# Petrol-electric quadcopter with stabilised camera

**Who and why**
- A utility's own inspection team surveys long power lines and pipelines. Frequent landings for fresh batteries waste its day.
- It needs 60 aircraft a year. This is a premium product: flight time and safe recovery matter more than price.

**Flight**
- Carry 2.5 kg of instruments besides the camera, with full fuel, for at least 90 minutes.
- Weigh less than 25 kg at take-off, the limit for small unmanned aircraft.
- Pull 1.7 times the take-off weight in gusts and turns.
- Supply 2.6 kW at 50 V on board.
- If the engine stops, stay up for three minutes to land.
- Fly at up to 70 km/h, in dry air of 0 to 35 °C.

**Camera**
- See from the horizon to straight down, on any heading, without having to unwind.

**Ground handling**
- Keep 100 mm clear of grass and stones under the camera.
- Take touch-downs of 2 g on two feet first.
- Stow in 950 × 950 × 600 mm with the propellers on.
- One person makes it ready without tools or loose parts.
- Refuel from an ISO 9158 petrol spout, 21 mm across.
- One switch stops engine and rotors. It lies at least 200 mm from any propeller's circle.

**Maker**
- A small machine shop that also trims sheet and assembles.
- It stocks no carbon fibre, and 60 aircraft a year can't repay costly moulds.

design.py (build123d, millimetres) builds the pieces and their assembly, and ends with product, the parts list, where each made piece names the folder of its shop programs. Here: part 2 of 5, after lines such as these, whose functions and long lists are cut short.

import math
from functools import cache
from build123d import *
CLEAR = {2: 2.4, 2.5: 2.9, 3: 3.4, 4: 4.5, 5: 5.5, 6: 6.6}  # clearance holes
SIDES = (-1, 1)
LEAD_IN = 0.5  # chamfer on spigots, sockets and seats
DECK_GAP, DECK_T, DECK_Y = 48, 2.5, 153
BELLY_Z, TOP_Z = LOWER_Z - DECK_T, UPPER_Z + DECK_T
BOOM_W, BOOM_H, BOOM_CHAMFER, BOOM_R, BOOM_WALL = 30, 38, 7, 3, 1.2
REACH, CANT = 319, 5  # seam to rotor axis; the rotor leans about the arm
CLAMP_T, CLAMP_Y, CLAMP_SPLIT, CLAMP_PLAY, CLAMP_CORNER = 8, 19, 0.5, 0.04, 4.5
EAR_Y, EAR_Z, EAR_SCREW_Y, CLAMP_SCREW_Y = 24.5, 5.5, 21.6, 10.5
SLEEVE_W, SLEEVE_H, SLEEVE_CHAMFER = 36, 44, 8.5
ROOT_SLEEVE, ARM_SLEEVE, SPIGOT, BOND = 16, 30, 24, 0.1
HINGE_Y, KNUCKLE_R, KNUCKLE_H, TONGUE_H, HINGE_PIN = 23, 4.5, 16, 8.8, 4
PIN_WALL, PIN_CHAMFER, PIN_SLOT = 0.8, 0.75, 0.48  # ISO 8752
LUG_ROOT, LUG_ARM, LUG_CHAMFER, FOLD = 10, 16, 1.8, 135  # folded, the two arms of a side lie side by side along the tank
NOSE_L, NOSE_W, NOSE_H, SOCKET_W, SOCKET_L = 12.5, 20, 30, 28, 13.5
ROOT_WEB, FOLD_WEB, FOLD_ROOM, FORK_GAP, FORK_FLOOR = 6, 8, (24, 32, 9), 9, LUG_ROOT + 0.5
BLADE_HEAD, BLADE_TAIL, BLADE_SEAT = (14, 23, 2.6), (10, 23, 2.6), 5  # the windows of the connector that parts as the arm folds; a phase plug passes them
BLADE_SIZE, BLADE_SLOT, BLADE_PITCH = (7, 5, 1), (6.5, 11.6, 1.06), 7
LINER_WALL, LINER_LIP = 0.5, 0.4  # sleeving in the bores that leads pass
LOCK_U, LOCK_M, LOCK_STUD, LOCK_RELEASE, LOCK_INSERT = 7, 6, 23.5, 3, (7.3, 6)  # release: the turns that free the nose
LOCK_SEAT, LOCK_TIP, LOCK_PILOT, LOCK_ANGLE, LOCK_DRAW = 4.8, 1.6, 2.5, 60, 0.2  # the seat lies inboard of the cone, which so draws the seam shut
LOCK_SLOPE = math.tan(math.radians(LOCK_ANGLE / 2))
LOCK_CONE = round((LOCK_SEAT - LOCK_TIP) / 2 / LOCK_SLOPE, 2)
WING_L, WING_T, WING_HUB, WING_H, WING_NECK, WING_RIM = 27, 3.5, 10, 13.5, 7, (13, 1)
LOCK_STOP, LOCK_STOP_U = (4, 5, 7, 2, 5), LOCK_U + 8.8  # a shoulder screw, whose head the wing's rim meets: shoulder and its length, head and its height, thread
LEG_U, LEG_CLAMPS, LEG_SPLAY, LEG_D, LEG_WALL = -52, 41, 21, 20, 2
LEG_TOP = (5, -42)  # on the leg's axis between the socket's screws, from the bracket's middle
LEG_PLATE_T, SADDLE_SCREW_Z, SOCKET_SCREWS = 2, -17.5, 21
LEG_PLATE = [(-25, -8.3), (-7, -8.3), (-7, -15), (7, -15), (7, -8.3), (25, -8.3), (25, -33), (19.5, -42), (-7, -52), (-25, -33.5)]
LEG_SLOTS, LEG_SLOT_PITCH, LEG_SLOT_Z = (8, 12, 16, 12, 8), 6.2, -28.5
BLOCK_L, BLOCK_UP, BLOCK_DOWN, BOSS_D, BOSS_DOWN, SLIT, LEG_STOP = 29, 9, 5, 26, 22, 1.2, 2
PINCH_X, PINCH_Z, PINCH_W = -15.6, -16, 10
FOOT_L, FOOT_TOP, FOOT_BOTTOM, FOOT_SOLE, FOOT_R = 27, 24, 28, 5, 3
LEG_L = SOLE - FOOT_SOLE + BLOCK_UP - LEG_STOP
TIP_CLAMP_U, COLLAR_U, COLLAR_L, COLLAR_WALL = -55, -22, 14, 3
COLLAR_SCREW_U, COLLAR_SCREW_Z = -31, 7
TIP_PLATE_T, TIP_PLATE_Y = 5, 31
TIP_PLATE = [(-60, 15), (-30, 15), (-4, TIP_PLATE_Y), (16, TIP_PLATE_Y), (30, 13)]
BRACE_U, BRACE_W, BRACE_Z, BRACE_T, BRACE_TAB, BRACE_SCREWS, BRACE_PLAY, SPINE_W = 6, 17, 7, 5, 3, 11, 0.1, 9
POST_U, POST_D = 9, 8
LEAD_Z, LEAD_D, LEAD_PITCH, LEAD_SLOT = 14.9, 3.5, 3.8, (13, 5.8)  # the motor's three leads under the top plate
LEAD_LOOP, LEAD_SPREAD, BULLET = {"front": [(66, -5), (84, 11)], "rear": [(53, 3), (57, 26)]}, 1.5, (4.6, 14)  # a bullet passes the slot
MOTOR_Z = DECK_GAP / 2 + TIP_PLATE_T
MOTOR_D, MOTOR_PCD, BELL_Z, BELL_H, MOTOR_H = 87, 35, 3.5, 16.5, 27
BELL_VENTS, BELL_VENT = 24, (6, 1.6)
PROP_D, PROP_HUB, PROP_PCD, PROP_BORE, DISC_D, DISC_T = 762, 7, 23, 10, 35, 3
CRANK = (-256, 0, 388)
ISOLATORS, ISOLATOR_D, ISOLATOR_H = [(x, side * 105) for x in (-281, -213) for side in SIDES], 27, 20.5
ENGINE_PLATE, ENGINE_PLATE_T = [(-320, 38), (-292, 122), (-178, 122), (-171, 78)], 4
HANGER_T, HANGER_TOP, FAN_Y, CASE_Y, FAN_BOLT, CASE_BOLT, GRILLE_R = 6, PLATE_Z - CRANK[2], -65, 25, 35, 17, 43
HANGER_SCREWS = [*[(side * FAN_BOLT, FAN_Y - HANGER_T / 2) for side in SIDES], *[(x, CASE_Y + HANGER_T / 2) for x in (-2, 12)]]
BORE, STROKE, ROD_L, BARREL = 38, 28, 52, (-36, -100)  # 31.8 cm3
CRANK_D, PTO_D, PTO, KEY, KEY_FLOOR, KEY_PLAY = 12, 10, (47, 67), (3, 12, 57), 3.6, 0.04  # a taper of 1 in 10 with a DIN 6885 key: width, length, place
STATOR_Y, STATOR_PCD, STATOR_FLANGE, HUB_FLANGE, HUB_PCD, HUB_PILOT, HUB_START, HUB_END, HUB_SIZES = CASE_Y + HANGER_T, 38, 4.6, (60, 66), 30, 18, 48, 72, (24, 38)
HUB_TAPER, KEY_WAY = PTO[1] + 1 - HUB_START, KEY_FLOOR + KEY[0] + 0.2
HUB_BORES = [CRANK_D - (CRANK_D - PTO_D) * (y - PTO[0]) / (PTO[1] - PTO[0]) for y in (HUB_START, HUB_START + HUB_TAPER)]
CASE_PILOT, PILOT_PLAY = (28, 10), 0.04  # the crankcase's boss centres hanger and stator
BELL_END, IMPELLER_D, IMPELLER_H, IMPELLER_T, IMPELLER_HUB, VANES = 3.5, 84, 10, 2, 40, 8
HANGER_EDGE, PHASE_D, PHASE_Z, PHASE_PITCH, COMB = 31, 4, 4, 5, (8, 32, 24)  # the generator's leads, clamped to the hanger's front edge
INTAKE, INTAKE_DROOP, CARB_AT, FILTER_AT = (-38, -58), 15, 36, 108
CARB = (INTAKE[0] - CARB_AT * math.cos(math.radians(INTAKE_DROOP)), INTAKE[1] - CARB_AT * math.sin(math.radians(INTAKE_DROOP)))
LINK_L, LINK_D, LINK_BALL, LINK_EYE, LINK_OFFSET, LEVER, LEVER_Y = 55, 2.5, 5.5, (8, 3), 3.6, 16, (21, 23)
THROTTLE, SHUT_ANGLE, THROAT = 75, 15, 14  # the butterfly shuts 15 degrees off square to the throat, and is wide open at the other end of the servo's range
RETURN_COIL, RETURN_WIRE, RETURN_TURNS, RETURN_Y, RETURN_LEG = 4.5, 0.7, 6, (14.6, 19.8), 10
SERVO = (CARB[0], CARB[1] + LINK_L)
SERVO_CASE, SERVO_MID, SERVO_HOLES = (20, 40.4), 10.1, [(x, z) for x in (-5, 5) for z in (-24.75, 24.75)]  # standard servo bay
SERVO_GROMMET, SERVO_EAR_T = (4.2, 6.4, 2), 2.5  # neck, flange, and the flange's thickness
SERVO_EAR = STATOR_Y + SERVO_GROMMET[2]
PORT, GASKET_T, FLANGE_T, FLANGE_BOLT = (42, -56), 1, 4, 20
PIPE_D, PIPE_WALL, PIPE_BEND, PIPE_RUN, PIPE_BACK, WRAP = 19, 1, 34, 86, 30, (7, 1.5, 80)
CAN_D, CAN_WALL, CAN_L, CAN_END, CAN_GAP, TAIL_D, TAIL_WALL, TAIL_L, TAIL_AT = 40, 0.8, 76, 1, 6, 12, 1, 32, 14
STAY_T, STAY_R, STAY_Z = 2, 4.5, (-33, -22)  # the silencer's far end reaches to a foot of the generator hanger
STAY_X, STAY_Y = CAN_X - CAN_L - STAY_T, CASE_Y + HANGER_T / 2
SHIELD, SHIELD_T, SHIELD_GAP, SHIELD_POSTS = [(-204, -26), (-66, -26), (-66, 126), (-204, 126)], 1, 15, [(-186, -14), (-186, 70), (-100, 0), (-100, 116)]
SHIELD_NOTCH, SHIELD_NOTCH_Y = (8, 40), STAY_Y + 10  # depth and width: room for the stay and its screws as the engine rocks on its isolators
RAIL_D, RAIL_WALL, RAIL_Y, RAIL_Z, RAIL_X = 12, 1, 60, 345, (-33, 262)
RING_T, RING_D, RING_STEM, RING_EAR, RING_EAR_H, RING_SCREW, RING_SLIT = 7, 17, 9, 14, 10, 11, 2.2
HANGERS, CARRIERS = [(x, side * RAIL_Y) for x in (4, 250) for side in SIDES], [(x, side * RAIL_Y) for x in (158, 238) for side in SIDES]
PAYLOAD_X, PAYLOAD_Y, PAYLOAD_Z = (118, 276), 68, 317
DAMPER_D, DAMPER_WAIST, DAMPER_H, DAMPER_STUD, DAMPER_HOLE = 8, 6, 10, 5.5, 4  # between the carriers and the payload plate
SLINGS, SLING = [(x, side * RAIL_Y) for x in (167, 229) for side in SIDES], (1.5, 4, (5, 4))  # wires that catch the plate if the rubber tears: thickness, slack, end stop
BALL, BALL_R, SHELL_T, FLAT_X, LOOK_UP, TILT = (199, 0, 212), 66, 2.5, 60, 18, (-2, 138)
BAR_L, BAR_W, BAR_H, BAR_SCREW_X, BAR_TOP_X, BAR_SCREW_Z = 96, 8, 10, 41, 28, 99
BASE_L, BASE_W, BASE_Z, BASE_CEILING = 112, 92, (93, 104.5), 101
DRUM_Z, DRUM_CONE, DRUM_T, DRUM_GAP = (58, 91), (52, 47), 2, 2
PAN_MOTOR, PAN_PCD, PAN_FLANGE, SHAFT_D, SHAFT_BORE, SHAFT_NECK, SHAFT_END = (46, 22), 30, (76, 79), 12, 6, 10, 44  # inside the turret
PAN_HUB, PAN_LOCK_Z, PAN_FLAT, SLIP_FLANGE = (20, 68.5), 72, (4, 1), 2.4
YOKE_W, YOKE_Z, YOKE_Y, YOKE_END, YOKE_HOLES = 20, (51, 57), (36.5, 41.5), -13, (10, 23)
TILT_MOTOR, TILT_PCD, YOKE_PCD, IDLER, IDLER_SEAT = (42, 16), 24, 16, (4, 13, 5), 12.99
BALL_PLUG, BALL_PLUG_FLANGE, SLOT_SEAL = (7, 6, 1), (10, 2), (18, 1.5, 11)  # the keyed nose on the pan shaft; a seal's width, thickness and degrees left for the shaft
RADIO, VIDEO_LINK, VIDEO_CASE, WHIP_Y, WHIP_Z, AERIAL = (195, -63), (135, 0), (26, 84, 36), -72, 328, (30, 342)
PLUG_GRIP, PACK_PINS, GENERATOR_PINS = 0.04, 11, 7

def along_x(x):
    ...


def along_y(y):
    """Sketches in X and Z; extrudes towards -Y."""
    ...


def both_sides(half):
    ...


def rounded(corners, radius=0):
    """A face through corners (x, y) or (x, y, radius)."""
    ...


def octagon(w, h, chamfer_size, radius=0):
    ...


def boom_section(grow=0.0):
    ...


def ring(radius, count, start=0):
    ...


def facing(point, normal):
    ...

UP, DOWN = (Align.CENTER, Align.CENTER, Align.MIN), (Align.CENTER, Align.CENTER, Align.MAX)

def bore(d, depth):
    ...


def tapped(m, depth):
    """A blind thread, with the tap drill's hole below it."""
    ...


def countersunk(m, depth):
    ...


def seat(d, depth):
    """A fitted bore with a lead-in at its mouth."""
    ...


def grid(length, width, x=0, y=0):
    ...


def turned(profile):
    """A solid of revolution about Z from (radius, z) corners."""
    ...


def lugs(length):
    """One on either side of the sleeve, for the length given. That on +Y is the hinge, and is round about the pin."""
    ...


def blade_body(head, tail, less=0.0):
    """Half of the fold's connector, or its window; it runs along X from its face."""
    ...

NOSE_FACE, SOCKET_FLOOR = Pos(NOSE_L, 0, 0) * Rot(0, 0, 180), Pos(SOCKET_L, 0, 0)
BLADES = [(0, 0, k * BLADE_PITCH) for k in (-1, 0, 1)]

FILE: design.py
def make_fold_root():
    with BuildPart() as root:
        with BuildSketch(Plane.YZ):
            add(octagon(SLEEVE_W, SLEEVE_H, SLEEVE_CHAMFER, 2))
        extrude(amount=-ROOT_SLEEVE)
        with BuildSketch(along_x(-ROOT_SLEEVE)):
            add(boom_section(-BOOM_WALL - BOND))
        extrude(amount=-SPIGOT)
        with BuildSketch(Plane.YZ):
            RectangleRounded(NOSE_W, NOSE_H, 6)
        extrude(amount=NOSE_L)
        ends = root.faces().sort_by(Axis.X)
        chamfer(ends[0].edges() + ends[-1].edges(), LEAD_IN)
        add(lugs(-LUG_ROOT))
        with BuildSketch(along_x(-FORK_FLOOR)):
            with Locations((HINGE_Y + 2, 0)):
                RectangleRounded(18, FORK_GAP, 2.1)
        extrude(amount=FORK_FLOOR + KNUCKLE_R + 1, mode=Mode.SUBTRACT)
        with BuildSketch(along_x(-ROOT_WEB)):
            RectangleRounded(*FOLD_ROOM)
        extrude(amount=-ROOT_SLEEVE - SPIGOT, mode=Mode.SUBTRACT)
        with Locations(NOSE_FACE):
            add(blade_body(NOSE_L, ROOT_WEB), mode=Mode.SUBTRACT)
        with Locations(*[facing((LOCK_U - LOCK_DRAW, 0, side * NOSE_H / 2), (0, 0, side)) for side in SIDES]):
            bore(LOCK_PILOT, NOSE_H / 2)
            Cone(LOCK_PILOT / 2, LOCK_SEAT / 2, (LOCK_SEAT - LOCK_PILOT) / 2 / LOCK_SLOPE, align=DOWN, mode=Mode.SUBTRACT)
        with Locations((0, HINGE_Y, 0)):
            Hole(HINGE_PIN / 2)
    return root.part


def make_fold_sleeve(hand):
    """The hinge lies on +Y; the spigot is turned to cant the rotor."""
    folded = math.radians(FOLD)
    wall = lambda y: ((KNUCKLE_R + 0.02 - (y - HINGE_Y) * math.cos(folded)) / math.sin(folded), y)
    with BuildPart() as sleeve:
        with BuildSketch(Plane.YZ):
            add(octagon(SLEEVE_W, SLEEVE_H, SLEEVE_CHAMFER, 2))
        extrude(amount=ARM_SLEEVE)
        with BuildSketch(along_x(ARM_SLEEVE)):
            add(boom_section(-BOOM_WALL - BOND), rotation=hand * CANT)
        extrude(amount=SPIGOT)
        chamfer(sleeve.faces().sort_by(Axis.X)[-1].edges(), LEAD_IN)
        add(lugs(LUG_ARM))
        for side in SIDES:  # room for the fork; its slanted wall is the stop of the folded arm
            with BuildSketch(Plane.XY.offset(side * TONGUE_H / 2)):
                add(rounded([(-2 * KNUCKLE_R, SLEEVE_W / 2), (*wall(SLEEVE_W / 2), 2.6), wall(2 * HINGE_Y), (-2 * KNUCKLE_R, 2 * HINGE_Y)]))
            extrude(amount=side * KNUCKLE_H, mode=Mode.SUBTRACT)
        with BuildSketch(Plane.YZ):
            RectangleRounded(SOCKET_W, NOSE_H + 0.1, 7)
        extrude(amount=SOCKET_L, mode=Mode.SUBTRACT)
        chamfer(sleeve.edges(Select.LAST).group_by(Axis.X)[0], LEAD_IN)
        with BuildSketch(along_x(SOCKET_L + FOLD_WEB)):
            RectangleRounded(*FOLD_ROOM, rotation=hand * CANT)
        extrude(amount=ARM_SLEEVE + SPIGOT, mode=Mode.SUBTRACT)
        with Locations(SOCKET_FLOOR):
            add(blade_body(BLADE_SEAT, FOLD_WEB - BLADE_SEAT), mode=Mode.SUBTRACT)
        with Locations((LOCK_U, 0, 0)):
            Hole(LOCK_INSERT[0] / 2)
        with Locations(*[facing((LOCK_STOP_U, 0, side * SLEEVE_H / 2), (0, 0, side)) for side in SIDES]):
            tapped(3, LOCK_STOP[4] + 0.5)
        with Locations((0, HINGE_Y, 0)):
            Hole(HINGE_PIN / 2)
    return sleeve.part


def make_fold_sleeve_a():
    return make_fold_sleeve(1)


def make_fold_sleeve_b():
    return make_fold_sleeve(-1)


def make_blade_socket():
    """Its slots are wide enough for the blades' arc about the hinge"""
    with BuildPart() as socket:
        add(blade_body(NOSE_L, ROOT_WEB, BOND))
        with Locations(*BLADES):
            Box(*BLADE_SLOT, align=(Align.MIN, Align.CENTER, Align.CENTER), mode=Mode.SUBTRACT)
    return socket.part


def make_blade_plug():
    with BuildPart() as plug:
        add(blade_body(BLADE_SEAT, FOLD_WEB - BLADE_SEAT, BOND))
        with Locations(*BLADES):
            Box(*BLADE_SIZE, align=(Align.MAX, Align.CENTER, Align.CENTER))
        chamfer(plug.edges().filter_by(Axis.Y).group_by(Axis.X)[0], 0.3)
    return plug.part


def make_hinge_pin():
    """As driven in; its slot faces -Y."""
    with BuildPart() as pin:
        with Locations((0, 0, -KNUCKLE_H / 2)):
            Cylinder(HINGE_PIN / 2, KNUCKLE_H)
            chamfer(pin.edges().filter_by(GeomType.CIRCLE), PIN_CHAMFER, 0.5 * PIN_WALL)
            Cylinder(HINGE_PIN / 2 - PIN_WALL, KNUCKLE_H, mode=Mode.SUBTRACT)
        with Locations((0, -HINGE_PIN / 2, -KNUCKLE_H / 2)):
            Box(PIN_SLOT, HINGE_PIN, KNUCKLE_H, mode=Mode.SUBTRACT)
    return pin.part


def make_lock_stop():
    """Stands on the sleeve beside a lock stud"""
    shoulder, length, head, height, thread = LOCK_STOP
    with BuildPart() as stop:
        add(turned([(0, -thread), (1.5, -thread), (1.5, 0), (shoulder / 2, 0), (shoulder / 2, length), (head / 2, length), (head / 2, length + height), (0, length + height)]))
        with Locations((0, 0, length + height)):
            Box(head + 1, 1, 1, align=DOWN, mode=Mode.SUBTRACT)
    return stop.part


def make_lock_stud():
    """From its tip"""
    cone, r = LOCK_CONE, LOCK_M / 2
    return turned([(0, 0), (LOCK_TIP / 2, 0), (LOCK_SEAT / 2, cone), (r, cone + r - LOCK_SEAT / 2), (r, LOCK_STUD - LEAD_IN), (r - LEAD_IN, LOCK_STUD), (0, LOCK_STUD)])


def make_liner(bore_d, length):
    return make_tube(bore_d - 0.05, LINER_WALL, length)


def make_wing():
    with BuildPart() as wing:
        Cylinder(WING_HUB / 2, WING_H, align=UP)
        Cylinder(WING_RIM[0] / 2, WING_RIM[1], align=UP)
        with BuildSketch(Plane.XY.offset(WING_NECK)) as bar:
            SlotOverall(WING_L, WING_T)
            Circle(WING_HUB / 2)
            fillet(bar.vertices().filter_by(lambda v: abs(v.X) < WING_HUB / 2 and abs(v.Y) > 1), 3.2)
        extrude(amount=WING_H - WING_NECK)
        Hole(LOCK_M / 2)
    return wing.part


# ---- Legs

LEG_PLACE = Pos(LEG_TOP[0], 0, LEG_TOP[1]) * Rot(0, -LEG_SPLAY, 0)
LEG_SCREWS = [(side * LEG_CLAMPS / 2, SADDLE_SCREW_Z) for side in SIDES] + [tuple((LEG_PLACE * Pos(side * SOCKET_SCREWS / 2, 0, 0)).position)[::2] for side in SIDES]


def make_leg_plate():
    with BuildPart() as plate:
        with BuildSketch():
            add(rounded(LEG_PLATE, 1.5))
            for k, length in enumerate(LEG_SLOTS, -2):
                with Locations((k * LEG_SLOT_PITCH, LEG_SLOT_Z)):
                    SlotOverall(length, 2.4, rotation=90, mode=Mode.SUBTRACT)
        extrude(amount=LEG_PLATE_T)
        with Locations(*LEG_SCREWS):
            Hole(CLEAR[3] / 2)
        with Locations(*[(side * x, z) for side in SIDES for x, z in ((LEG_CLAMPS / 2, -12), (12.5, -12), (12.5, -18))]):
            Hole(1.2)
    return plate.part


def make_leg_socket():
    with BuildPart() as socket:
        with BuildSketch(Plane.XY.offset(-BLOCK_DOWN)):
            RectangleRounded(BLOCK_L, 2 * CLAMP_Y, 1.5)
        extrude(amount=BLOCK_DOWN + BLOCK_UP)
        with BuildSketch(Plane.XY.offset(-BLOCK_DOWN)) as boss:
            Circle(BOSS_D / 2)
            with Locations((PINCH_X, 0)):
                RectangleRounded(6, PINCH_W, 1)
                Rectangle(6, PINCH_W, align=(Align.MIN, Align.CENTER))
            fillet(boss.vertices().filter_by(lambda v: abs(math.hypot(v.X, v.Y) - BOSS_D / 2) < 0.01 and abs(v.Y) > 1), 2.1)
        extrude(amount=BLOCK_DOWN - BOSS_DOWN)
        with Locations(facing((0, 0, -BOSS_DOWN), (0, 0, -1))):
            seat(LEG_D + 0.05, BOSS_DOWN + BLOCK_UP - LEG_STOP)
        Hole(LEG_D / 2 - LEG_WALL)
        with Locations((-BOSS_D / 2, 0, 0)):
            Box(BOSS_D / 2, SLIT, 2 * BOSS_DOWN + 2, mode=Mode.SUBTRACT)
        with Locations(*[facing((x * SOCKET_SCREWS / 2, side * CLAMP_Y, 0), (0, side, 0)) for x in SIDES for side in SIDES]):
            tapped(3, 7)
        with Locations(facing((PINCH_X, PINCH_W / 2, PINCH_Z), (0, 1, 0))):
            bore(2.5, PINCH_W)
            bore(CLEAR[2.5], PINCH_W / 2)
    return socket.part


def make_tube(d, wall, length):
    with BuildPart() as tube:
        Cylinder(d / 2, length, align=UP)
        if wall < d / 2:
            Hole(d / 2 - wall)
    return tube.part


def make_leg():
    return make_tube(LEG_D, LEG_WALL, LEG_L)


def make_foot():
    return turned([(0, 0), (FOOT_BOTTOM / 2 + 0.4, 0, FOOT_R), (FOOT_TOP / 2, FOOT_L, 0.8), (LEG_D / 2 - 0.3, FOOT_L), (LEG_D / 2 - 0.3, FOOT_SOLE), (0, FOOT_SOLE)])


# ---- Arm tips

def make_tip_collar():
    with BuildPart() as collar:
        with BuildSketch(along_x(COLLAR_U)):
            add(octagon(2 * CLAMP_Y, DECK_GAP, 9, 2))
        extrude(amount=-COLLAR_L)
        with BuildSketch(along_x(COLLAR_U - COLLAR_WALL)):
            add(boom_section(BOND))
        extrude(amount=-COLLAR_L, mode=Mode.SUBTRACT)
        chamfer(collar.faces().sort_by(Axis.X)[0].inner_wires()[0].edges(), LEAD_IN)
        with BuildSketch(along_x(COLLAR_U)):
            with Locations(*[(0, side * LEAD_Z) for side in SIDES]):
                SlotOverall(*LEAD_SLOT)
            with Locations(*[(0, side * (BRACE_Z + BRACE_T / 2)) for side in SIDES]):
                Circle(CLEAR[2.5] / 2)
        extrude(amount=-COLLAR_WALL, mode=Mode.SUBTRACT)
        with Locations(*[facing((COLLAR_SCREW_U, 0, side * COLLAR_SCREW_Z), (0, 1, 0)) for side in SIDES]):
            Hole(1.5)
    return collar.part


def make_tip_liner():
    with BuildPart() as liner:
        with BuildSketch(along_x(COLLAR_U + 3)):
            with Locations((0, LEAD_Z)):
                SlotOverall(*[size - 0.05 for size in LEAD_SLOT])
                SlotOverall(*[size - 0.05 - 2 * LINER_WALL for size in LEAD_SLOT], mode=Mode.SUBTRACT)
        extrude(amount=-COLLAR_WALL - 6)
    return liner.part


def make_tip_plate():
    with BuildPart() as plate:
        with BuildSketch():
            add(rounded(both_sides(TIP_PLATE), 3))
            Circle(9, mode=Mode.SUBTRACT)
            with Locations((-36, 0)):
                SlotOverall(24, 14, mode=Mode.SUBTRACT)
            with Locations((20, 0)):
                SlotOverall(14, 7, rotation=90, mode=Mode.SUBTRACT)
            with Locations(*[(2, side * 19.5) for side in SIDES]):
                SlotOverall(13, 6, mode=Mode.SUBTRACT)
        extrude(amount=TIP_PLATE_T)
        with Locations(*ring(MOTOR_PCD / 2, 4, 45)):
            Hole(CLEAR[4] / 2)
        with Locations(*[(TIP_CLAMP_U, side * CLAMP_SCREW_Y) for side in SIDES]):
            Hole(CLEAR[3] / 2)
        with Locations(*[facing((BRACE_U + x * BRACE_SCREWS / 2, side * TIP_PLATE_Y, TIP_PLATE_T / 2), (0, side, 0)) for x in SIDES for side in SIDES]):
            tapped(2.5, 6)
    return plate.part


def make_tip_brace():
    out, fork, top = TIP_PLATE_Y + BRACE_TAB, TIP_PLATE_Y + BRACE_PLAY / 2, MOTOR_Z
    half = [(BRACE_Z, 11, 4), (19.3, out, 2), (top, out), (top, fork + LEAD_IN), (top - LEAD_IN, fork), (21.7, fork, 3.2), (BRACE_Z + BRACE_T, 9, 4)]
    with BuildPart() as brace:
        with BuildSketch(along_x(BRACE_U)):
            add(rounded([(y, z, *r) for z, y, *r in both_sides(half)]))
        extrude(amount=BRACE_W / 2, both=True)
        with BuildSketch(along_x(COLLAR_U)):
            with Locations((0, BRACE_Z + BRACE_T / 2)):
                Rectangle(SPINE_W, BRACE_T)
        extrude(amount=BRACE_U - COLLAR_U)
        with BuildSketch():
            with Locations(*[(BRACE_U, side * 19) for side in SIDES]):
                SlotOverall(17, 7, rotation=90)
        extrude(amount=top, mode=Mode.SUBTRACT)
        with Locations((POST_U, 0, 0)):
            Hole(CLEAR[3] / 2)
        with Locations(*[facing((BRACE_U + x * BRACE_SCREWS / 2, 0, top - TIP_PLATE_T / 2), (0, 1, 0)) for x in SIDES]):
            Hole(CLEAR[2.5] / 2)
        with Locations(facing((COLLAR_U, 0, BRACE_Z + BRACE_T / 2), (-1, 0, 0))):
            tapped(2.5, 6)
    return brace.part


def make_tip_post():
    return make_tube(POST_D, (POST_D - 3) / 2, 2 * BRACE_Z)


# ---- Rotor motors: bought; the stator's base stands on z = 0

def make_motor_stator():
    with BuildPart() as stator:
        add(turned([(9, 0), (23, 0), (23, 2), (36, 2), (36, 3.2), (14, 3.2), (14, 9), (29, 9), (29, 13), (14, 13), (14, 18), (10.5, 18), (10.5, 13), (9, 13), (9, 6), (10.5, 6), (10.5, 1), (9, 1)]))
        with Locations(*ring(MOTOR_PCD / 2, 4, 45)):
            Cylinder(4, 9, align=UP)
        with Locations(*[facing((x, y, 0), (0, 0, -1)) for x, y in ring(MOTOR_PCD / 2, 4, 45)]):
            bore(4, 7)
    return stator.part


def wound_teeth(inner, outer, height, count):
    with BuildPart(mode=Mode.PRIVATE) as teeth:
        with BuildSketch():
            Circle(inner + 1.5)
            with PolarLocations((inner + outer) / 2 + 0.3, count):
                Rectangle(outer - inner - 1, 1.6 * math.pi * inner / count)
            Circle(inner, mode=Mode.SUBTRACT)
        extrude(amount=height)
    return teeth.part


def make_motor_winding():
    return wound_teeth(29, 39.5, 12, 36)


def make_motor_bell():
    top, r = BELL_Z + BELL_H, MOTOR_D / 2
    with BuildPart() as bell:
        add(turned([(0, 0.5), (6, 0.5), (6, 18.05), (7.4, 18.05), (7.4, 19), (15, 19), (15, 20), (r - 3.5, top - 2), (r - 3.5, BELL_Z), (r, BELL_Z), (r, top - 0.8), (r - 0.8, top), (r - 4, top), (17, 23),
                    (17, MOTOR_H), (PROP_BORE / 2, MOTOR_H), (PROP_BORE / 2, MOTOR_H + 4), (0, MOTOR_H + 4)]))
        with BuildSketch(Plane.XY.offset(top - 3)):
            Circle(r - 4.5)
            Circle(19, mode=Mode.SUBTRACT)
            with PolarLocations(r / 2, 6):
                Rectangle(r, 6, mode=Mode.SUBTRACT)
        extrude(amount=MOTOR_H, mode=Mode.SUBTRACT)
        with BuildSketch(Plane.XY.offset(top - 2.4)):
            with PolarLocations(r - 2, BELL_VENTS, 180 / BELL_VENTS):
                Rectangle(4.6, BELL_VENT[0])
        extrude(amount=-BELL_VENT[1], mode=Mode.SUBTRACT)
        with Locations(*[(x, y, MOTOR_H) for x, y in ring(PROP_PCD / 2, 4, 45)]):
            bore(3, 7.2)
    return bell.part


def make_prop_disc():
    with BuildPart() as disc:
        add(turned([(2, 0), (DISC_D / 2, 0), (DISC_D / 2, DISC_T - 0.6), (DISC_D / 2 - 0.6, DISC_T), (2, DISC_T)]))
        with Locations(*ring(PROP_PCD / 2, 4, 45)):
            Hole(CLEAR[3] / 2)
    return disc.part


def make_bullet():
    """Pin and socket, joined, in their sleeve."""
    d, length = BULLET
    return turned([(0, 0), (LEAD_D / 2, 0), (d / 2, 1.5), (d / 2, length - 1.5), (LEAD_D / 2, length), (0, length)])


# ---- Engine: bought, drawn about the crankshaft's middle with the cylinder hanging down

def barrel(radius, y0, y1, x=0, z=0, mode=Mode.ADD):
    """A cylinder along Y."""
    with Locations(Location((x, (y0 + y1) / 2, z), (90, 0, 0))):
        Cylinder(radius, abs(y1 - y0), mode=mode)


def on_y(points, y, way):
    return [facing((x, y, z), (0, way, 0)) for x, z in points]


CASE_BOLTS, FAN_BOLTS = grid(2 * CASE_BOLT, 2 * CASE_BOLT), grid(2 * FAN_BOLT, 2 * FAN_BOLT)
INTAKE_PLACE = Location(Plane((INTAKE[0], 0, INTAKE[1]), x_dir=(0, 1, 0), z_dir=(-math.cos(math.radians(INTAKE_DROOP)), 0, -math.sin(math.radians(INTAKE_DROOP)))))
CRANK_PIN, PISTON_PIN = (STROKE / 2, 0), (0, -math.sqrt(ROD_L ** 2 - (STROKE / 2) ** 2))


def make_crankcase():
    with BuildPart() as case:
        barrel(30, -CASE_Y - 1, CASE_Y)
        barrel(CASE_PILOT[0] / 2, CASE_Y, CASE_Y + CASE_PILOT[1])
        chamfer(case.edges().group_by(Axis.Y)[-1], LEAD_IN)
        with Locations((0, 0, BARREL[0])):
            Box(52, 48, 24, align=UP)
        barrel(26, -11, 11, mode=Mode.SUBTRACT)
        barrel(14, -19, 19, mode=Mode.SUBTRACT)
        barrel(11, -CASE_Y - 1, CASE_Y + CASE_PILOT[1], mode=Mode.SUBTRACT)
        with Locations((0, 0, -24)):
            bore(BORE, 14)
        with Locations((0, 0, -14)):
            Box(BORE, 10, 14, align=DOWN, mode=Mode.SUBTRACT)
        with Locations(*on_y(CASE_BOLTS, CASE_Y, 1)):
            bore(5, 11)
    return case.part


def make_engine_cylinder():
    with BuildPart() as cylinder:
        with Locations((0, 0, BARREL[0])):
            Cylinder(BORE / 2 + 4, BARREL[0] - BARREL[1], align=DOWN)
        for k in range(10):
            with BuildSketch(Plane.XY.offset(BARREL[1] + 6 * k)):
                with Locations((min(k, 2) * 3 - 2, 0)):
                    RectangleRounded(58 + min(k, 2) * 8, 60, 9)
            extrude(amount=1.6)
        with Locations((PORT[0], 0, PORT[1])):
            Box(24, 2 * FLANGE_BOLT + 12, 24, align=(Align.MAX, Align.CENTER, Align.CENTER))
        with Locations(INTAKE_PLACE):
            Cylinder(13, 20, align=DOWN)
            bore(14, 26)
        with Locations((0, 0, BARREL[0])):
            bore(BORE, 50)
            bore(10, 70)
        with Locations(facing((PORT[0], 0, PORT[1]), (1, 0, 0))):
            bore(PIPE_D - 2 * PIPE_WALL, 26)
        with Locations(*[facing((PORT[0], side * FLANGE_BOLT, PORT[1]), (1, 0, 0)) for side in SIDES]):
            bore(5, 11)
    return cylinder.part


def make_engine_shroud():
    duct = [(-54, -10), (-55, -34), (-39, -70), (-25, -91), (38, -92), (43, -71), (50, -33), (54, -10)]
    with BuildPart() as shroud:
        barrel(55, FAN_Y, -31)
        barrel(29, -31, -CASE_Y - 1)
        with BuildSketch(along_y(-31)):
            add(rounded(duct, 6))
        extrude(amount=-31 - FAN_Y)
        barrel(GRILLE_R, FAN_Y - HANGER_T, FAN_Y)
        with BuildSketch(along_y(FAN_Y)):  # the rib along the duct's foot, and the two lower screw bosses
            add(rounded([(-34, -76), (-25, -91), (38, -92), (41, -80)], 3))
            with Locations(*[(x, z) for x, z in FAN_BOLTS if z < 0]):
                Circle(5.5)
        extrude(amount=2)
        with BuildSketch(along_y(-36)):  # the ignition coil's cover
            add(rounded([(40, -60), (52, -58), (58, -68), (47, -88), (36, -88)], 2))
        extrude(amount=22)
        with BuildSketch(along_y(-34)):  # and the ribs over it
            with Locations(*[(49 - k, -40 - 5 * k) for k in range(4)]):
                Rectangle(14, 2, rotation=-20)
        extrude(amount=26)
        barrel(46, FAN_Y + 2.5, -33, mode=Mode.SUBTRACT)
        barrel(GRILLE_R - 3, FAN_Y - HANGER_T + 2, FAN_Y + 3, mode=Mode.SUBTRACT)
        barrel(9, -34, -CASE_Y, mode=Mode.SUBTRACT)
        with BuildSketch(along_y(-31)):
            add(rounded([(-28, -32), (-34, -66), (-22, -86), (34, -87), (39, -66), (28, -32)], 5))
        extrude(amount=-33.5 - FAN_Y, mode=Mode.SUBTRACT)
        with BuildSketch(along_y(FAN_Y - HANGER_T + 2)):
            with PolarLocations(28, 20):
                SlotOverall(22, 4, rotation=14)
        extrude(amount=2, mode=Mode.SUBTRACT)
        with Locations(*on_y([(x, z) for x, z in FAN_BOLTS if z > 0], FAN_Y, -1)):
            bore(5, 12)
        with Locations(*on_y([(x, z) for x, z in FAN_BOLTS if z < 0] + [(-23, -85), (33, -86)], FAN_Y - 2, -1)):
            bore(7, 1.5)
            Cylinder(2.8, 3, mode=Mode.ADD)
    return shroud.part


def make_crankshaft():
    with BuildPart() as crank:
        for side in SIDES:
            barrel(22, side * 4.2, side * 10.5)
        barrel(CRANK_D / 2, -60, -10)
        barrel(CRANK_D / 2, 10, PTO[0])
        with Locations(facing((0, PTO[0], 0), (0, 1, 0))):
            Cone(CRANK_D / 2, PTO_D / 2, PTO[1] - PTO[0], align=UP)
        barrel(5, -5, 5, *CRANK_PIN)
        with BuildSketch(Plane.XY.offset(KEY_FLOOR)):
            with Locations((0, KEY[2])):
                SlotOverall(KEY[1], KEY[0], rotation=90)
        extrude(amount=KEY[0], mode=Mode.SUBTRACT)
        with Locations(facing((0, PTO[1], 0), (0, 1, 0))):
            bore(6, 15)
    return crank.part


def make_fan_flywheel():
    with BuildPart() as fan:
        barrel(43, -44, -34)
        barrel(11, -58, -44)
        with BuildSketch(along_y(-44)):
            with PolarLocations(32, 14):
                Rectangle(20, 2, rotation=25)
        extrude(amount=15)
        barrel(CRANK_D / 2, -60, -30, mode=Mode.SUBTRACT)
    return fan.part


def make_connecting_rod():
    with BuildPart() as rod:
        with BuildSketch(Plane.XZ):
            SlotCenterPoint(((CRANK_PIN[0] + PISTON_PIN[0]) / 2, PISTON_PIN[1] / 2), CRANK_PIN, 8)
            for centre, outer in ((CRANK_PIN, 9), (PISTON_PIN, 7)):
                with Locations(centre):
                    Circle(outer)
                    Circle(5.03 if centre == CRANK_PIN else 4.03, mode=Mode.SUBTRACT)
        extrude(amount=4, both=True)
    return rod.part


def make_piston():
    with BuildPart() as piston:
        with Locations((0, 0, PISTON_PIN[1] + 11)):
            Cylinder(BORE / 2 - 0.03, 27, align=DOWN)
            bore(BORE - 4, 23)
        barrel(4, 1 - BORE / 2, BORE / 2 - 1, *PISTON_PIN)
        for side in SIDES:
            barrel(6, side * 4.2, side * (BORE / 2 - 1.5), *PISTON_PIN)
    return piston.part


def make_crank_seal():
    return turned([(CRANK_D / 2 - 0.35, 0), (11.25, 0), (11.25, 5), (9.5, 5), (9.5, 1.5), (CRANK_D / 2 - 0.35, 1.5)])


def make_spark_plug():
    return turned([(0, 13), (5, 13), (5, 0), (8, 0), (8, -8), (5, -8), (4.5, -30), (0, -30)])  # M10 x 1

def make_plug_cap():
    with BuildPart() as cap:
        add(turned([(5, -20), (8, -20, 1.5), (8, -41, 3), (0, -41), (0, -30), (4.5, -30), (4.73, -20)]))
        with Locations(Location((5, 0, -33.5), (0, 100, 0))):
            Cone(7, 4, 17, align=UP)
    return cap.part


def make_carburettor():
    """With its insulator and intake neck, along Z from the cylinder's port."""
    with BuildPart() as carb:
        Cylinder(13, FILTER_AT - 19, align=UP)
        with Locations((0, 0, CARB_AT)):
            Box(26, 36, 30)
            Box(22, 44, 26)
        with Locations((0, 0, CARB_AT + 18)):
            Box(26, 44, 4)
        with Locations(facing((-13, 12, CARB_AT), (-1, 0, 0)), facing((-13, -10, CARB_AT - 7), (-1, 0, 0))):
            Cylinder(2, 7, align=UP)  # fuel barb and mixture needle
        Hole(THROAT / 2)
        with Locations(facing((0, 0, CARB_AT), (1, 0, 0))):
            Hole(2.03)
        with Locations(INTAKE_PLACE.inverse() * facing((CARB[0] - RETURN_COIL, 13, CARB[1]), (0, 1, 0))):
            bore(RETURN_WIRE + 0.2, 4)
    return carb.part


def make_air_filter():
    return turned([(7, 0), (35, 0, 6), (35, 38, 15), (0, 38), (0, 24), (7, 24)])


def lever_arm(hub):
    with BuildSketch(along_y(LEVER_Y[1]), mode=Mode.PRIVATE) as arm:
        SlotCenterPoint((-LEVER / 2, 0), (0, 0), 6)
        Circle(hub)
        with Locations((-LEVER, 0)):
            Circle(CLEAR[2.5] / 2, mode=Mode.SUBTRACT)
    return arm.sketch


def make_throttle_shaft():
    """Half open. The butterfly is oval, so that it meets the throat all round."""
    r, thick, lean = THROAT / 2 - 0.05, 0.8, math.radians(SHUT_ANGLE)
    with BuildPart() as shaft:
        barrel(2, -14.5, LEVER_Y[0])
        for side in SIDES:
            barrel(3.5, side * 13.1, side * 14.5)
        with BuildSketch(Plane.XY.rotated((0, 90 - INTAKE_DROOP + SHUT_ANGLE + THROTTLE / 2, 0))):
            Ellipse(r / math.cos(lean) - thick / 2 * math.tan(lean), r)
        extrude(amount=thick / 2, both=True)
        extrude(lever_arm(6), amount=LEVER_Y[1] - LEVER_Y[0])
        barrel(RETURN_WIRE / 2 + 0.1, *LEVER_Y, -RETURN_COIL, mode=Mode.SUBTRACT)
    return shaft.part


def make_throttle_spring():
    """Along Z; its legs stand in the carburettor and in the lever. It is wound up 30 degrees with the throttle shut, and shuts it with 7 to 26 N mm"""
    (start, end), steps = RETURN_Y, 12 * RETURN_TURNS
    turns = [(x, y, start + (end - start) * k / steps) for k, (x, y) in enumerate(ring(RETURN_COIL, 12) * RETURN_TURNS) if k]
    leg = lambda *heights: [(RETURN_COIL, 0, z) for z in heights]
    with BuildPart() as spring:
        with BuildLine() as wire:
            Spline(*leg(RETURN_LEG, start - 3.5, start - 2.2, start - 1), *turns, *leg(end + 0.8, end + 1.7, LEVER_Y[1]), tangents=[(0, 0, 1), (0, 0, 1)])
        with BuildSketch(Plane(wire.line @ 0, z_dir=wire.line % 0)):
            Circle(RETURN_WIRE / 2)
        sweep(path=wire.line)
    return spring.part


# ---- Throttle drive

def make_servo_case():
    """About its output, at its place along Y."""
    ear = SERVO_EAR
    with BuildPart() as case:
        with BuildSketch(along_y(ear + 29.2)):
            with Locations((0, SERVO_MID)):
                RectangleRounded(*SERVO_CASE, 1)
        extrude(amount=36.7)
        with BuildSketch(along_y(ear + SERVO_EAR_T)):
            with Locations((0, SERVO_MID)):
                RectangleRounded(SERVO_CASE[0], 54.5, 1.6)
                with Locations(*SERVO_HOLES):
                    Circle(SERVO_GROMMET[0] / 2, mode=Mode.SUBTRACT)
        extrude(amount=SERVO_EAR_T)
        barrel(6.5, ear - 9.1, ear - 7.5)
        barrel(3.05, ear - 9.1, ear - 3, mode=Mode.SUBTRACT)
    return case.part


def make_servo_output():
    with BuildPart() as output:
        barrel(3, LEVER_Y[1], SERVO_EAR - 3.1)
        barrel(4.2, LEVER_Y[1], SERVO_EAR - 9.3)
        extrude(lever_arm(4.2), amount=LEVER_Y[1] - LEVER_Y[0])
    return output.part


SERVO_STACK = 2 * SERVO_GROMMET[2] + SERVO_EAR_T


def make_servo_grommet():
    neck, flange, t = SERVO_GROMMET
    return turned([(1.6, 0), (flange / 2, 0), (flange / 2, t), (neck / 2, t), (neck / 2, SERVO_STACK - t), (flange / 2, SERVO_STACK - t), (flange / 2, SERVO_STACK), (1.6, SERVO_STACK)])


def make_servo_eyelet():
    """The screw bears on it, and so leaves the rubber soft."""
    return turned([(1.3, 0), (1.6, 0), (1.6, SERVO_STACK), (3, SERVO_STACK), (3, SERVO_STACK + 0.5), (1.3, SERVO_STACK + 0.5)])


def make_throttle_link():
    """A threaded rod with a ball socket at each end."""
    eye, width = LINK_EYE
    with BuildPart() as link:
        Cylinder(LINK_D / 2, LINK_L, align=UP)
        for z, way in ((0, 1), (LINK_L, -1)):
            barrel(eye / 2, -width / 2, width / 2, z=z)
            with Locations(facing((0, 0, z + way * (eye / 2 - 0.5)), (0, 0, way))):
                Cylinder(2.2, 9, align=UP)
            with Locations((0, 0, z)):
                Sphere(LINK_BALL / 2 + 0.02, rotation=(90, 0, 0), mode=Mode.SUBTRACT)
    return link.part


def make_link_ball():
    """Its neck stands on the lever, on +Z."""
    with BuildPart() as ball:
        Sphere(LINK_BALL / 2)
        Cylinder(2, LINK_OFFSET, align=UP)
        Hole(1.25)
    return ball.part


# ---- Engine mount and generator

def make_isolator_base():
    with BuildPart() as base:
        add(turned([(2, 0), (ISOLATOR_D / 2, 0), (ISOLATOR_D / 2, 3.5, 0.5), (12.6, 3.5), (12.6, 2), (5, 2), (5, 7), (2, 7)]))
    return base.part


def make_isolator_cap():
    top = ISOLATOR_H
    return turned([(0, top - 6), (5, top - 6), (5, top - 2), (12.6, top - 2), (12.6, top - 3.5), (ISOLATOR_D / 2, top - 3.5, 0.5), (ISOLATOR_D / 2, top), (2, top), (2, top + 12), (0, top + 12)])


def make_isolator_spring():
    with BuildPart() as spring:
        with BuildLine() as coil:
            Helix((ISOLATOR_H - 6.4) / 3, ISOLATOR_H - 6.4, 11.2, center=(0, 0, 3.2))
        with BuildSketch(Plane(coil.line @ 0, z_dir=coil.line % 0)):
            Circle(1.2)
        sweep(path=coil.line, is_frenet=True)
    return spring.part


def make_engine_plate():
    with BuildPart() as plate:
        with BuildSketch():
            add(rounded(both_sides(ENGINE_PLATE), 8))
        extrude(amount=ENGINE_PLATE_T)
        with Locations(*ISOLATORS):
            Hole(CLEAR[4] / 2)
        with Locations(*[(CRANK[0] + x, y, ENGINE_PLATE_T) for x, y in HANGER_SCREWS]):
            countersunk(3, ENGINE_PLATE_T)
    return plate.part


def make_fan_hanger():
    with BuildPart() as hanger:
        with BuildSketch(along_y(FAN_Y)):
            add(rounded([(-43, FAN_BOLT - 7), (43, FAN_BOLT - 7), (43, HANGER_TOP), (-43, HANGER_TOP)], 3))
            Circle(GRILLE_R + 1, mode=Mode.SUBTRACT)
            with Locations((0, 55)):
                SlotOverall(50, 10, mode=Mode.SUBTRACT)
        extrude(amount=HANGER_T)
        with Locations(*on_y([(x, z) for x, z in FAN_BOLTS if z > 0], FAN_Y, -1)):
            Hole(CLEAR[5] / 2)
        with Locations(*[(x, y, HANGER_TOP) for x, y in HANGER_SCREWS[:2]]):
            tapped(3, 8.5)
    return hanger.part


COMB_SCREWS = [PHASE_Z + side * COMB[2] / 2 for side in SIDES]
PHASES = [(HANGER_EDGE + PHASE_D / 2, PHASE_Z + k * PHASE_PITCH) for k in (-1, 0, 1)]


def make_generator_hanger():
    """Carries the engine, the generator's stator, the silencer's far end and the throttle servo"""
    x, z, low, high = SERVO[0], SERVO[1] + SERVO_MID, STAY_Z[0] - 5, STAY_Z[1] + 5
    with BuildPart() as hanger:
        with BuildSketch(along_y(STATOR_Y)):
            add(rounded([(x - 11, z - 31, 3), (x + 17, z - 31), (-36, -27), (20, -27), (HANGER_EDGE, low), (STAY_X, low, 1), (STAY_X, high, 1), (HANGER_EDGE, high, 3.2), (HANGER_EDGE, 30), (20, HANGER_TOP),
                         (-10, HANGER_TOP), (-30, z + 31), (x - 11, z + 31, 3)], 6))
            Circle((CASE_PILOT[0] + PILOT_PLAY) / 2, mode=Mode.SUBTRACT)
            with Locations((x - 5, z)):
                RectangleRounded(SERVO_CASE[0] + 16, SERVO_CASE[1] + 2, 3.2, mode=Mode.SUBTRACT)
            with Locations((-42, 0)):
                SlotOverall(38, 18, rotation=90, mode=Mode.SUBTRACT)
            with Locations((0, 39)):
                SlotOverall(30, 14, mode=Mode.SUBTRACT)
        extrude(amount=HANGER_T)
        with Locations(*on_y(CASE_BOLTS, STATOR_Y, 1)):
            countersunk(5, HANGER_T)
        with Locations(*on_y(ring(STATOR_PCD / 2, 4), STATOR_Y, 1)):
            bore(4, HANGER_T)
        with Locations(*on_y([(x + i, z + j) for i, j in SERVO_HOLES], STATOR_Y, 1)):
            bore(2.5, HANGER_T)
        with Locations(*[(x, y, HANGER_TOP) for x, y in HANGER_SCREWS[2:]], *[facing((STAY_X, STAY_Y, z), (1, 0, 0)) for z in STAY_Z]):
            tapped(3, 9)
        with Locations(*[facing((HANGER_EDGE, STAY_Y, z), (1, 0, 0)) for z in COMB_SCREWS]):
            tapped(3, 7)
    return hanger.part


def make_lead_clamp():
    """Holds the generator's leads against the hanger, 4.5 inside the bell's bore"""
    with BuildPart() as clamp:
        with BuildSketch(along_y(STATOR_Y)):
            with Locations((HANGER_EDGE, PHASE_Z)):
                Rectangle(*COMB[:2], align=(Align.MIN, Align.CENTER))
            with Locations(*[(HANGER_EDGE, z) for _, z in PHASES]):
                SlotOverall(2 * PHASE_D - 0.4, PHASE_D, mode=Mode.SUBTRACT)
        extrude(amount=HANGER_T)
        with Locations(*[facing((HANGER_EDGE + COMB[0], STAY_Y, z), (1, 0, 0)) for z in COMB_SCREWS]):
            bore(CLEAR[3], COMB[0])
    return clamp.part


def make_generator_stator():
    """Along Z from its seat"""
    pilot = (CASE_PILOT[0] + PILOT_PLAY) / 2
    with BuildPart() as stator:
        add(turned([(pilot, 0), (26, 0), (26, 31), (23.5, 31), (23.5, STATOR_FLANGE), (pilot, STATOR_FLANGE)]))
        with Locations((0, 0, 6)):
            add(wound_teeth(26, 39.5, 25, 24))
        with Locations(*ring(STATOR_PCD / 2, 4)):
            Hole(CLEAR[4] / 2)
    return stator.part


def make_generator_bell():
    end = HUB_FLANGE[1] - STATOR_Y
    with BuildPart() as bell:
        add(turned([(HUB_PILOT / 2 + 0.02, end), (40, end), (40, 4), (44, 4), (44, end + 2), (42, end + BELL_END), (HUB_PILOT / 2 + 0.02, end + BELL_END)]))
        with Locations(*ring(29, VANES)):
            Hole(7)
        with Locations(*ring(HUB_PCD / 2, 4, 45)):
            Hole(CLEAR[4] / 2)
    return bell.part


def make_generator_fan():
    """Along Z from the bell's end. It draws air through the stator and the bell's holes, about 12 l/s"""
    with BuildPart() as fan:
        with BuildSketch() as star:
            Circle(IMPELLER_HUB / 2)
            with PolarLocations(0, VANES, 180 / VANES):
                Rectangle(IMPELLER_D / 2 - 1, IMPELLER_T, align=(Align.MIN, Align.CENTER))
            fillet(star.vertices().filter_by(lambda v: abs(math.hypot(v.X, v.Y) - IMPELLER_HUB / 2) < 0.01 and abs(v.Y) > 1), 2.6)
        extrude(amount=IMPELLER_H)
        with Locations((0, 0, IMPELLER_H)):
            Cylinder(IMPELLER_D / 2, IMPELLER_T, align=DOWN)
        Hole((HUB_PILOT + PILOT_PLAY) / 2)
        with Locations(*ring(HUB_PCD / 2, 4, 45)):
            Hole(CLEAR[4] / 2)
    return fan.part


def make_generator_hub():
    """Along Z. Its screw draws it up the taper with 12 kN, and it then grips with 45 N m, against firing peaks of 15"""
    flange, face, end = (y - HUB_START for y in (*HUB_FLANGE, HUB_END))
    body, rim, wide, narrow = (d / 2 for d in (*HUB_SIZES, *HUB_BORES))
    with BuildPart() as hub:
        add(turned([(wide, 0), (body - 0.5, 0), (body, 0.5), (body, flange), (rim, flange), (rim, face), (HUB_PILOT / 2, face), (HUB_PILOT / 2, end - 0.5), (HUB_PILOT / 2 - 0.5, end), (narrow, end), (narrow, HUB_TAPER)]))
        Box(KEY_WAY, KEY[0] + KEY_PLAY, end, align=(Align.MIN, Align.CENTER, Align.MIN), mode=Mode.SUBTRACT)
        with Locations(*[(x, y, face) for x, y in ring(HUB_PCD / 2, 4, 45)]):
            bore(4, face - flange)
    return hub.part


def make_parallel_key():
    with BuildPart() as key:
        with BuildSketch():
            SlotOverall(KEY[1], KEY[0], rotation=90)
        extrude(amount=KEY[0])
    return key.part


# ---- Exhaust, along X from the cylinder's port

def make_exhaust_flange(thickness=FLANGE_T, opening=PIPE_D + 0.2):
    with BuildPart() as flange:
        with BuildSketch():
            add(rounded(both_sides([(-FLANGE_BOLT - 8, 5), (0, 16), (FLANGE_BOLT + 8, 5)]), 5))
        extrude(amount=thickness)
        Hole(opening / 2)
        with Locations(*[(side * FLANGE_BOLT, 0) for side in SIDES]):
            Hole(CLEAR[5] / 2)
    return flange.part


def make_exhaust_header():
    with BuildPart() as header:
        with BuildLine() as way:
            Line((0, 0), (PIPE_RUN, 0))
            ThreePointArc((PIPE_RUN, 0), (PIPE_RUN + PIPE_BEND, PIPE_BEND), (PIPE_RUN, 2 * PIPE_BEND))
            Line((PIPE_RUN, 2 * PIPE_BEND), (PIPE_RUN - PIPE_BACK, 2 * PIPE_BEND))
        with BuildSketch(Plane.YZ):
            Circle(PIPE_D / 2)
            Circle(PIPE_D / 2 - PIPE_WALL, mode=Mode.SUBTRACT)
        sweep(path=way.wire())
    return header.part


def make_header_wrap():
    """A band wound turn by turn."""
    width, thickness, length = WRAP
    with BuildPart() as wrap:
        with BuildLine() as coil:
            Helix(width + 0.2, length - width, PIPE_D / 2)
        with BuildSketch(Plane.XZ):
            with Locations((PIPE_D / 2, 0)):
                RectangleRounded(thickness, width, 0.6, align=(Align.MIN, Align.MIN))
        sweep(path=coil.line, is_frenet=True)
    return wrap.part


def make_silencer_shell():
    with BuildPart() as shell:
        add(make_tube(CAN_D, CAN_WALL, CAN_L))
        with Locations(facing((CAN_D / 2, 0, CAN_L - TAIL_AT), (1, 0, 0))):
            bore(TAIL_D + 0.1, CAN_D / 4)
    return shell.part


def make_silencer_end():
    """Its ear is the silencer's stay, and lifts the exhaust's first mode from about 230 to over 400 Hz; the engine fires at 200"""
    holes = [(STAY_Y - 2 * PIPE_BEND, PORT[1] - z) for z in STAY_Z]
    with BuildPart() as end:
        with BuildSketch():
            Circle(CAN_D / 2)
            add(rounded([(holes[0][0] - STAY_R, holes[0][1] + STAY_R, STAY_R), (holes[1][0] - STAY_R, holes[1][1] - STAY_R, STAY_R), (holes[1][0] + STAY_R, holes[1][1] - STAY_R, STAY_R), (6, -16), (-15, 8)]))
        extrude(amount=STAY_T)
        with Locations(*holes):
            Hole(CLEAR[3] / 2)
    return end.part


def make_silencer_inlet():
    with BuildPart() as inlet:
        Cylinder(CAN_D / 2, CAN_END, align=UP)
        Hole(PIPE_D / 2 + 0.1)
    return inlet.part


def make_tail_pipe():
    return make_tube(TAIL_D, TAIL_WALL, TAIL_L)


def make_heat_shield():
    """Bright, with air on both sides, between the exhaust and the deck"""
    with BuildPart() as shield:
        with BuildSketch() as outline:
            add(rounded(SHIELD, 12))
            with Locations((SHIELD[0][0], SHIELD_NOTCH_Y)):
                RectangleRounded(2 * SHIELD_NOTCH[0], SHIELD_NOTCH[1], 4, mode=Mode.SUBTRACT)
            fillet(outline.vertices().group_by(Axis.X)[0].sort_by(Axis.Y)[1:3], 2)
        extrude(amount=SHIELD_T)
        with Locations(*SHIELD_POSTS):
            Hole(CLEAR[3] / 2)
    return shield.part


# ---- Payload rails

def make_rail():
    return make_tube(RAIL_D, RAIL_WALL, RAIL_X[1] - RAIL_X[0])


def rail_ring(stem, head):
    """A slit ring on a stem along +Z; its ear points to +Y, and the pinch screw's head lies on the side given."""
    with BuildPart() as clip:
        with BuildSketch(Plane.YZ) as outline:
            Circle(RING_D / 2)
            Rectangle(RING_STEM, stem, align=(Align.CENTER, Align.MIN))
            Rectangle(RING_EAR, RING_EAR_H, align=(Align.MIN, Align.CENTER))
            Circle(RAIL_D / 2 + 0.025, mode=Mode.SUBTRACT)
            Rectangle(RING_EAR, RING_SLIT, align=(Align.MIN, Align.CENTER), mode=Mode.SUBTRACT)
        extrude(amount=RING_T / 2, both=True)
        with Locations(facing((0, RING_SCREW, RING_EAR_H / 2 * head), (0, 0, head))):
            bore(2.5, RING_EAR_H)
            bore(CLEAR[2.5], RING_EAR_H / 2)
        with Locations((0, 0, stem)):
            tapped(3, 7)
    return clip.part


def make_rail_hanger():
    return rail_ring(BELLY_Z - RAIL_Z, 1)


def make_rail_carrier():
    return rail_ring(RAIL_Z - PAYLOAD_Z - DECK_T - DAMPER_H, -1)


def make_catch_wire():
    """From the rail's middle: a ring on the rail, and a tail through the payload plate, with room for its stop"""
    (d, slack, (_, length)), eye = SLING, RAIL_D / 2 + 0.05
    with BuildPart() as wire:
        Cylinder(eye + 1, 3, rotation=(0, 90, 0))
        Cylinder(eye, 4, rotation=(0, 90, 0), mode=Mode.SUBTRACT)
        with Locations((0, 0, -eye - 0.5)):
            Cylinder(d / 2 + 1, 6, align=DOWN)
            Cylinder(d / 2, RAIL_Z - PAYLOAD_Z + slack + length - eye - 0.5, align=DOWN)
    return wire.part


def make_damper():
    r, top = DAMPER_D / 2, DAMPER_H
    return turned([(1.5, 0), (r, 0), (r, 2), (DAMPER_WAIST / 2, top / 2, 4), (r, top - 2), (r, top), (1.5, top), (1.5, top + DAMPER_STUD), (0, top + DAMPER_STUD), (0, DAMPER_HOLE), (1.5, DAMPER_HOLE)])


BAR_HOLES = grid(2 * BAR_TOP_X, BASE_W + BAR_W, BALL[0])


def make_payload_plate():
    with BuildPart() as plate:
        with BuildSketch():
            add(rounded(both_sides([(PAYLOAD_X[0], PAYLOAD_Y - 14), (PAYLOAD_X[0] + 8, PAYLOAD_Y), (PAYLOAD_X[1] - 20, PAYLOAD_Y), (PAYLOAD_X[1], PAYLOAD_Y - 24)]), 5))
            with Locations((BALL[0] + 10, 0)):
                RectangleRounded(96, 60, 14, mode=Mode.SUBTRACT)
        extrude(amount=DECK_T)
        with Locations(*SLINGS):
            Hole(CLEAR[2] / 2)
        with Locations(*CARRIERS, *BAR_HOLES, *floor_holes("Radio", *RADIO), *floor_holes("Video link", *VIDEO_LINK)):
            Hole(CLEAR[3] / 2)
    return plate.part


# ---- Camera turret, about the middle of the ball

def make_turret_bar():
    top = PAYLOAD_Z - BALL[2]
    with BuildPart() as bar:
        with Locations((0, 0, top)):
            Box(BAR_L, BAR_W, BAR_H, align=DOWN)
        with Locations(*[(side * BAR_TOP_X, 0, top) for side in SIDES]):
            bore(3, BAR_H)
        with Locations(*on_y([(side * BAR_SCREW_X, BAR_SCREW_Z) for side in SIDES], -BAR_W / 2, -1)):
            countersunk(3, BAR_W)
    return bar.part


def make_turret_base():
    with BuildPart() as base:
        with BuildSketch(Plane.XY.offset(BASE_Z[0])):
            add(octagon(BASE_L, BASE_W, 9, 3))
        extrude(amount=BASE_Z[1] - BASE_Z[0])
        with BuildSketch(Plane.XY.offset(BASE_Z[0])):
            RectangleRounded(BASE_L - 6, BASE_W - 22, 8)
            RectangleRounded(2 * BAR_SCREW_X - 12, BASE_W - 6, 6)
        extrude(amount=BASE_CEILING - BASE_Z[0], mode=Mode.SUBTRACT)
        Hole(6.35)
        with Locations((-34, 0)):
            Hole(4)
        with Locations(*ring(PAN_PCD / 2, 4, 45)):
            Hole(CLEAR[3] / 2)
        with Locations(*ring(9.5, 3)):
            Hole(1.25)
        with Locations(*[place for side in SIDES for place in on_y([(way * BAR_SCREW_X, BAR_SCREW_Z) for way in SIDES], side * BASE_W / 2, side)]):
            tapped(3, 7)
    return base.part


def gimbal_stator(name, d, height, pcd, m, shaft):
    """With its encoder, driver and two bearings; hangs from z = 0"""
    with BuildPart() as stator:
        add(turned([(shaft, 0), (d / 2, 0), (d / 2, -5.5), (11, -5.5), (11, -6.5), (d / 2 - 3.5, -6.5), (d / 2 - 3.5, 5 - height), (shaft, 5 - height)]))
        with Locations(*ring(pcd / 2, 4, 45)):
            bore(m, 5)
        for socket in sockets(name):
            add(socket, mode=Mode.SUBTRACT)
    return stator.part


def gimbal_rotor(d, height, pcd, m, shaft):
    with BuildPart() as rotor:
        add(turned([(shaft - 1, -height), (d / 2 - 1, -height), (d / 2, 1 - height), (d / 2, -6), (d / 2 - 3, -6), (d / 2 - 3, 4.9 - height), (shaft - 0.03, 4.9 - height), (shaft - 0.03, -1), (shaft - 1, -1)]))
        with Locations(*[facing((x, y, -height), (0, 0, -1)) for x, y in ring(pcd / 2, 4, 45)]):
            bore(m, 4.5)
    return rotor.part


def make_slip_ring():
    with BuildPart() as capsule:
        add(turned([(2.55, 0), (12, 0), (12, SLIP_FLANGE), (6.2, SLIP_FLANGE), (6.2, 14), (0, 14), (0, 10), (2.55, 10)]))
        with Locations(*ring(9.5, 3)):
            Hole(1.4)
    return capsule.part


def ball_plug_nose(less=0.0):
    """Round, with a flat as its key."""
    d, length, flat = BALL_PLUG
    with BuildPart(mode=Mode.PRIVATE) as nose:
        with BuildSketch(Plane.XY.offset(PAN_FLANGE[1] + BALL_PLUG_FLANGE[1])):
            Circle((d - less) / 2)
            split(bisect_by=along_x((d - less) / 2 - flat), keep=Keep.BOTTOM)
        extrude(amount=length)
    return nose.part


def make_slip_ring_rotor():
    """From the base's top; it reaches down the pan motor, and ends in the socket of the ball's plug"""
    mouth = PAN_FLANGE[1] + BALL_PLUG_FLANGE[1] + 0.5 - BASE_Z[1]
    with BuildPart() as rotor:
        add(turned([(0, 9.9), (2.5, 9.9), (2.5, -6), (5.45, -6), (5.45, mouth), (0, mouth)]))
        with Locations((0, 0, -BASE_Z[1])):
            add(ball_plug_nose(PLUG_GRIP), mode=Mode.SUBTRACT)
    return rotor.part


def make_ball_plug():
    """On the pan shaft's top. It mates as the ball is pushed home, and parts as it is taken off"""
    with BuildPart() as plug:
        with Locations((0, 0, PAN_FLANGE[1])):
            Cylinder(BALL_PLUG_FLANGE[0] / 2, BALL_PLUG_FLANGE[1], align=UP)
        add(ball_plug_nose())
        chamfer(plug.edges().group_by(Axis.Z)[-1], LEAD_IN)
    return plug.part


def make_pan_hub():
    with BuildPart() as hub:
        add(turned([(SHAFT_D / 2, PAN_HUB[1]), (PAN_HUB[0] / 2, PAN_HUB[1]), (PAN_HUB[0] / 2, PAN_FLANGE[0]), (PAN_PCD / 2 + 4, PAN_FLANGE[0]), (PAN_PCD / 2 + 4, PAN_FLANGE[1]), (SHAFT_D / 2, PAN_FLANGE[1])]))
        with Locations(*[(x, y, PAN_FLANGE[1]) for x, y in ring(PAN_PCD / 2, 4, 45)]):
            Hole(CLEAR[3] / 2)
        with Locations(facing((0, 0, PAN_HUB[1]), (0, 0, -1))):
            seat(SHAFT_D, PAN_FLANGE[1] - PAN_HUB[1])
        with Locations(*on_y([(0, PAN_LOCK_Z)], PAN_HUB[0] / 2, 1)):
            bore(3, PAN_HUB[0] / 2)
    return hub.part


def make_pan_shaft():
    r, neck = SHAFT_D / 2 - 0.02, SHAFT_NECK / 2
    with BuildPart() as shaft:
        add(turned([(SHAFT_BORE / 2, SHAFT_END), (neck - 0.7, SHAFT_END), (neck, SHAFT_END + 0.7), (neck, YOKE_Z[1]), (r, YOKE_Z[1]), (r, PAN_FLANGE[1] - 0.4), (r - 0.4, PAN_FLANGE[1]), (SHAFT_BORE / 2, PAN_FLANGE[1])]))
        with Locations((0, SHAFT_D / 2, PAN_LOCK_Z)):  # the hub's set screw bears on this flat, between its shoulders
            Box(SHAFT_D, 2 * PAN_FLAT[1], PAN_FLAT[0], mode=Mode.SUBTRACT)
    return shaft.part


def make_turret_collar():
    r, t, (cone_r, cone_z) = BALL_R, DRUM_T, DRUM_CONE
    with BuildPart() as collar:
        add(turned([(0, cone_z), (cone_r, cone_z), (r, DRUM_Z[0], 1), (r, DRUM_Z[1], 1), (0, DRUM_Z[1])]))
        with BuildSketch(Plane.XZ):  # the fin behind the ball's slot
            add(rounded([(4 - r, 22), (4 - r, DRUM_Z[0] - 2), (-cone_r + 6, cone_z + 1)]))
        extrude(amount=10, both=True)
        Sphere(r + DRUM_GAP, mode=Mode.SUBTRACT)
        with BuildSketch(Plane.XZ):
            add(rounded([(0, PAN_FLANGE[0]), (PAN_PCD / 2 + 6, PAN_FLANGE[0]), (PAN_PCD / 2 + 6, cone_z), (cone_r - 1, cone_z + t), (r - t, DRUM_Z[0] + 1), (r - t, DRUM_Z[1] - t),
                         (PAN_MOTOR[0] / 2 + 4, DRUM_Z[1] - t), (PAN_MOTOR[0] / 2 + 4, DRUM_Z[1]), (0, DRUM_Z[1])]))
            Circle(r + DRUM_GAP + t, mode=Mode.SUBTRACT)
        revolve(axis=Axis.Z, mode=Mode.SUBTRACT)
        Hole(PAN_HUB[0] / 2 + 0.25)
        with Locations(*on_y([(0, PAN_LOCK_Z)], r, 1)):  # way for the key that locks the pan shaft
            bore(4.5, r)
        with Locations(*[facing((x, y, r - 4), (0, 0, -1)) for x, y in ring(PAN_PCD / 2, 4, 45)]):
            bore(CLEAR[3], PAN_FLANGE[0] - r + 4)
            bore(6.4, PAN_FLANGE[0] - r + 1)
    return collar.part


def make_yoke():
    (low, top), (inner, outer) = YOKE_Z, YOKE_Y
    half = [(top, 14, 20), (top - 19, outer, 14), (YOKE_END, outer), (YOKE_END, inner), (low - 17, inner, 10), (low, 14, 10)]
    with BuildPart() as yoke:
        with BuildSketch(Plane.YZ):
            add(rounded([(y, z, *r) for z, y, *r in both_sides(half)]))
        extrude(amount=YOKE_W / 2, both=True)
        with Locations((0, 0, top)):
            seat(SHAFT_NECK + 0.05, top - low)
        with Locations(*[(0, side * YOKE_HOLES[1], 0) for side in SIDES], *on_y([(0, YOKE_HOLES[1])], 0, 1)):
            Hole(YOKE_HOLES[0] / 2)
        with Locations(*on_y([(0, 0)], -outer, -1)):
            seat(IDLER_SEAT, IDLER[2])
        with Locations(*on_y(ring(YOKE_PCD / 2, 4, 45), outer, 1)):
            bore(CLEAR[2.5], outer - inner)
        with Locations(facing((YOKE_W / 2, 0, (low + top) / 2), (1, 0, 0))):
            bore(3, YOKE_W / 2)
    return yoke.part
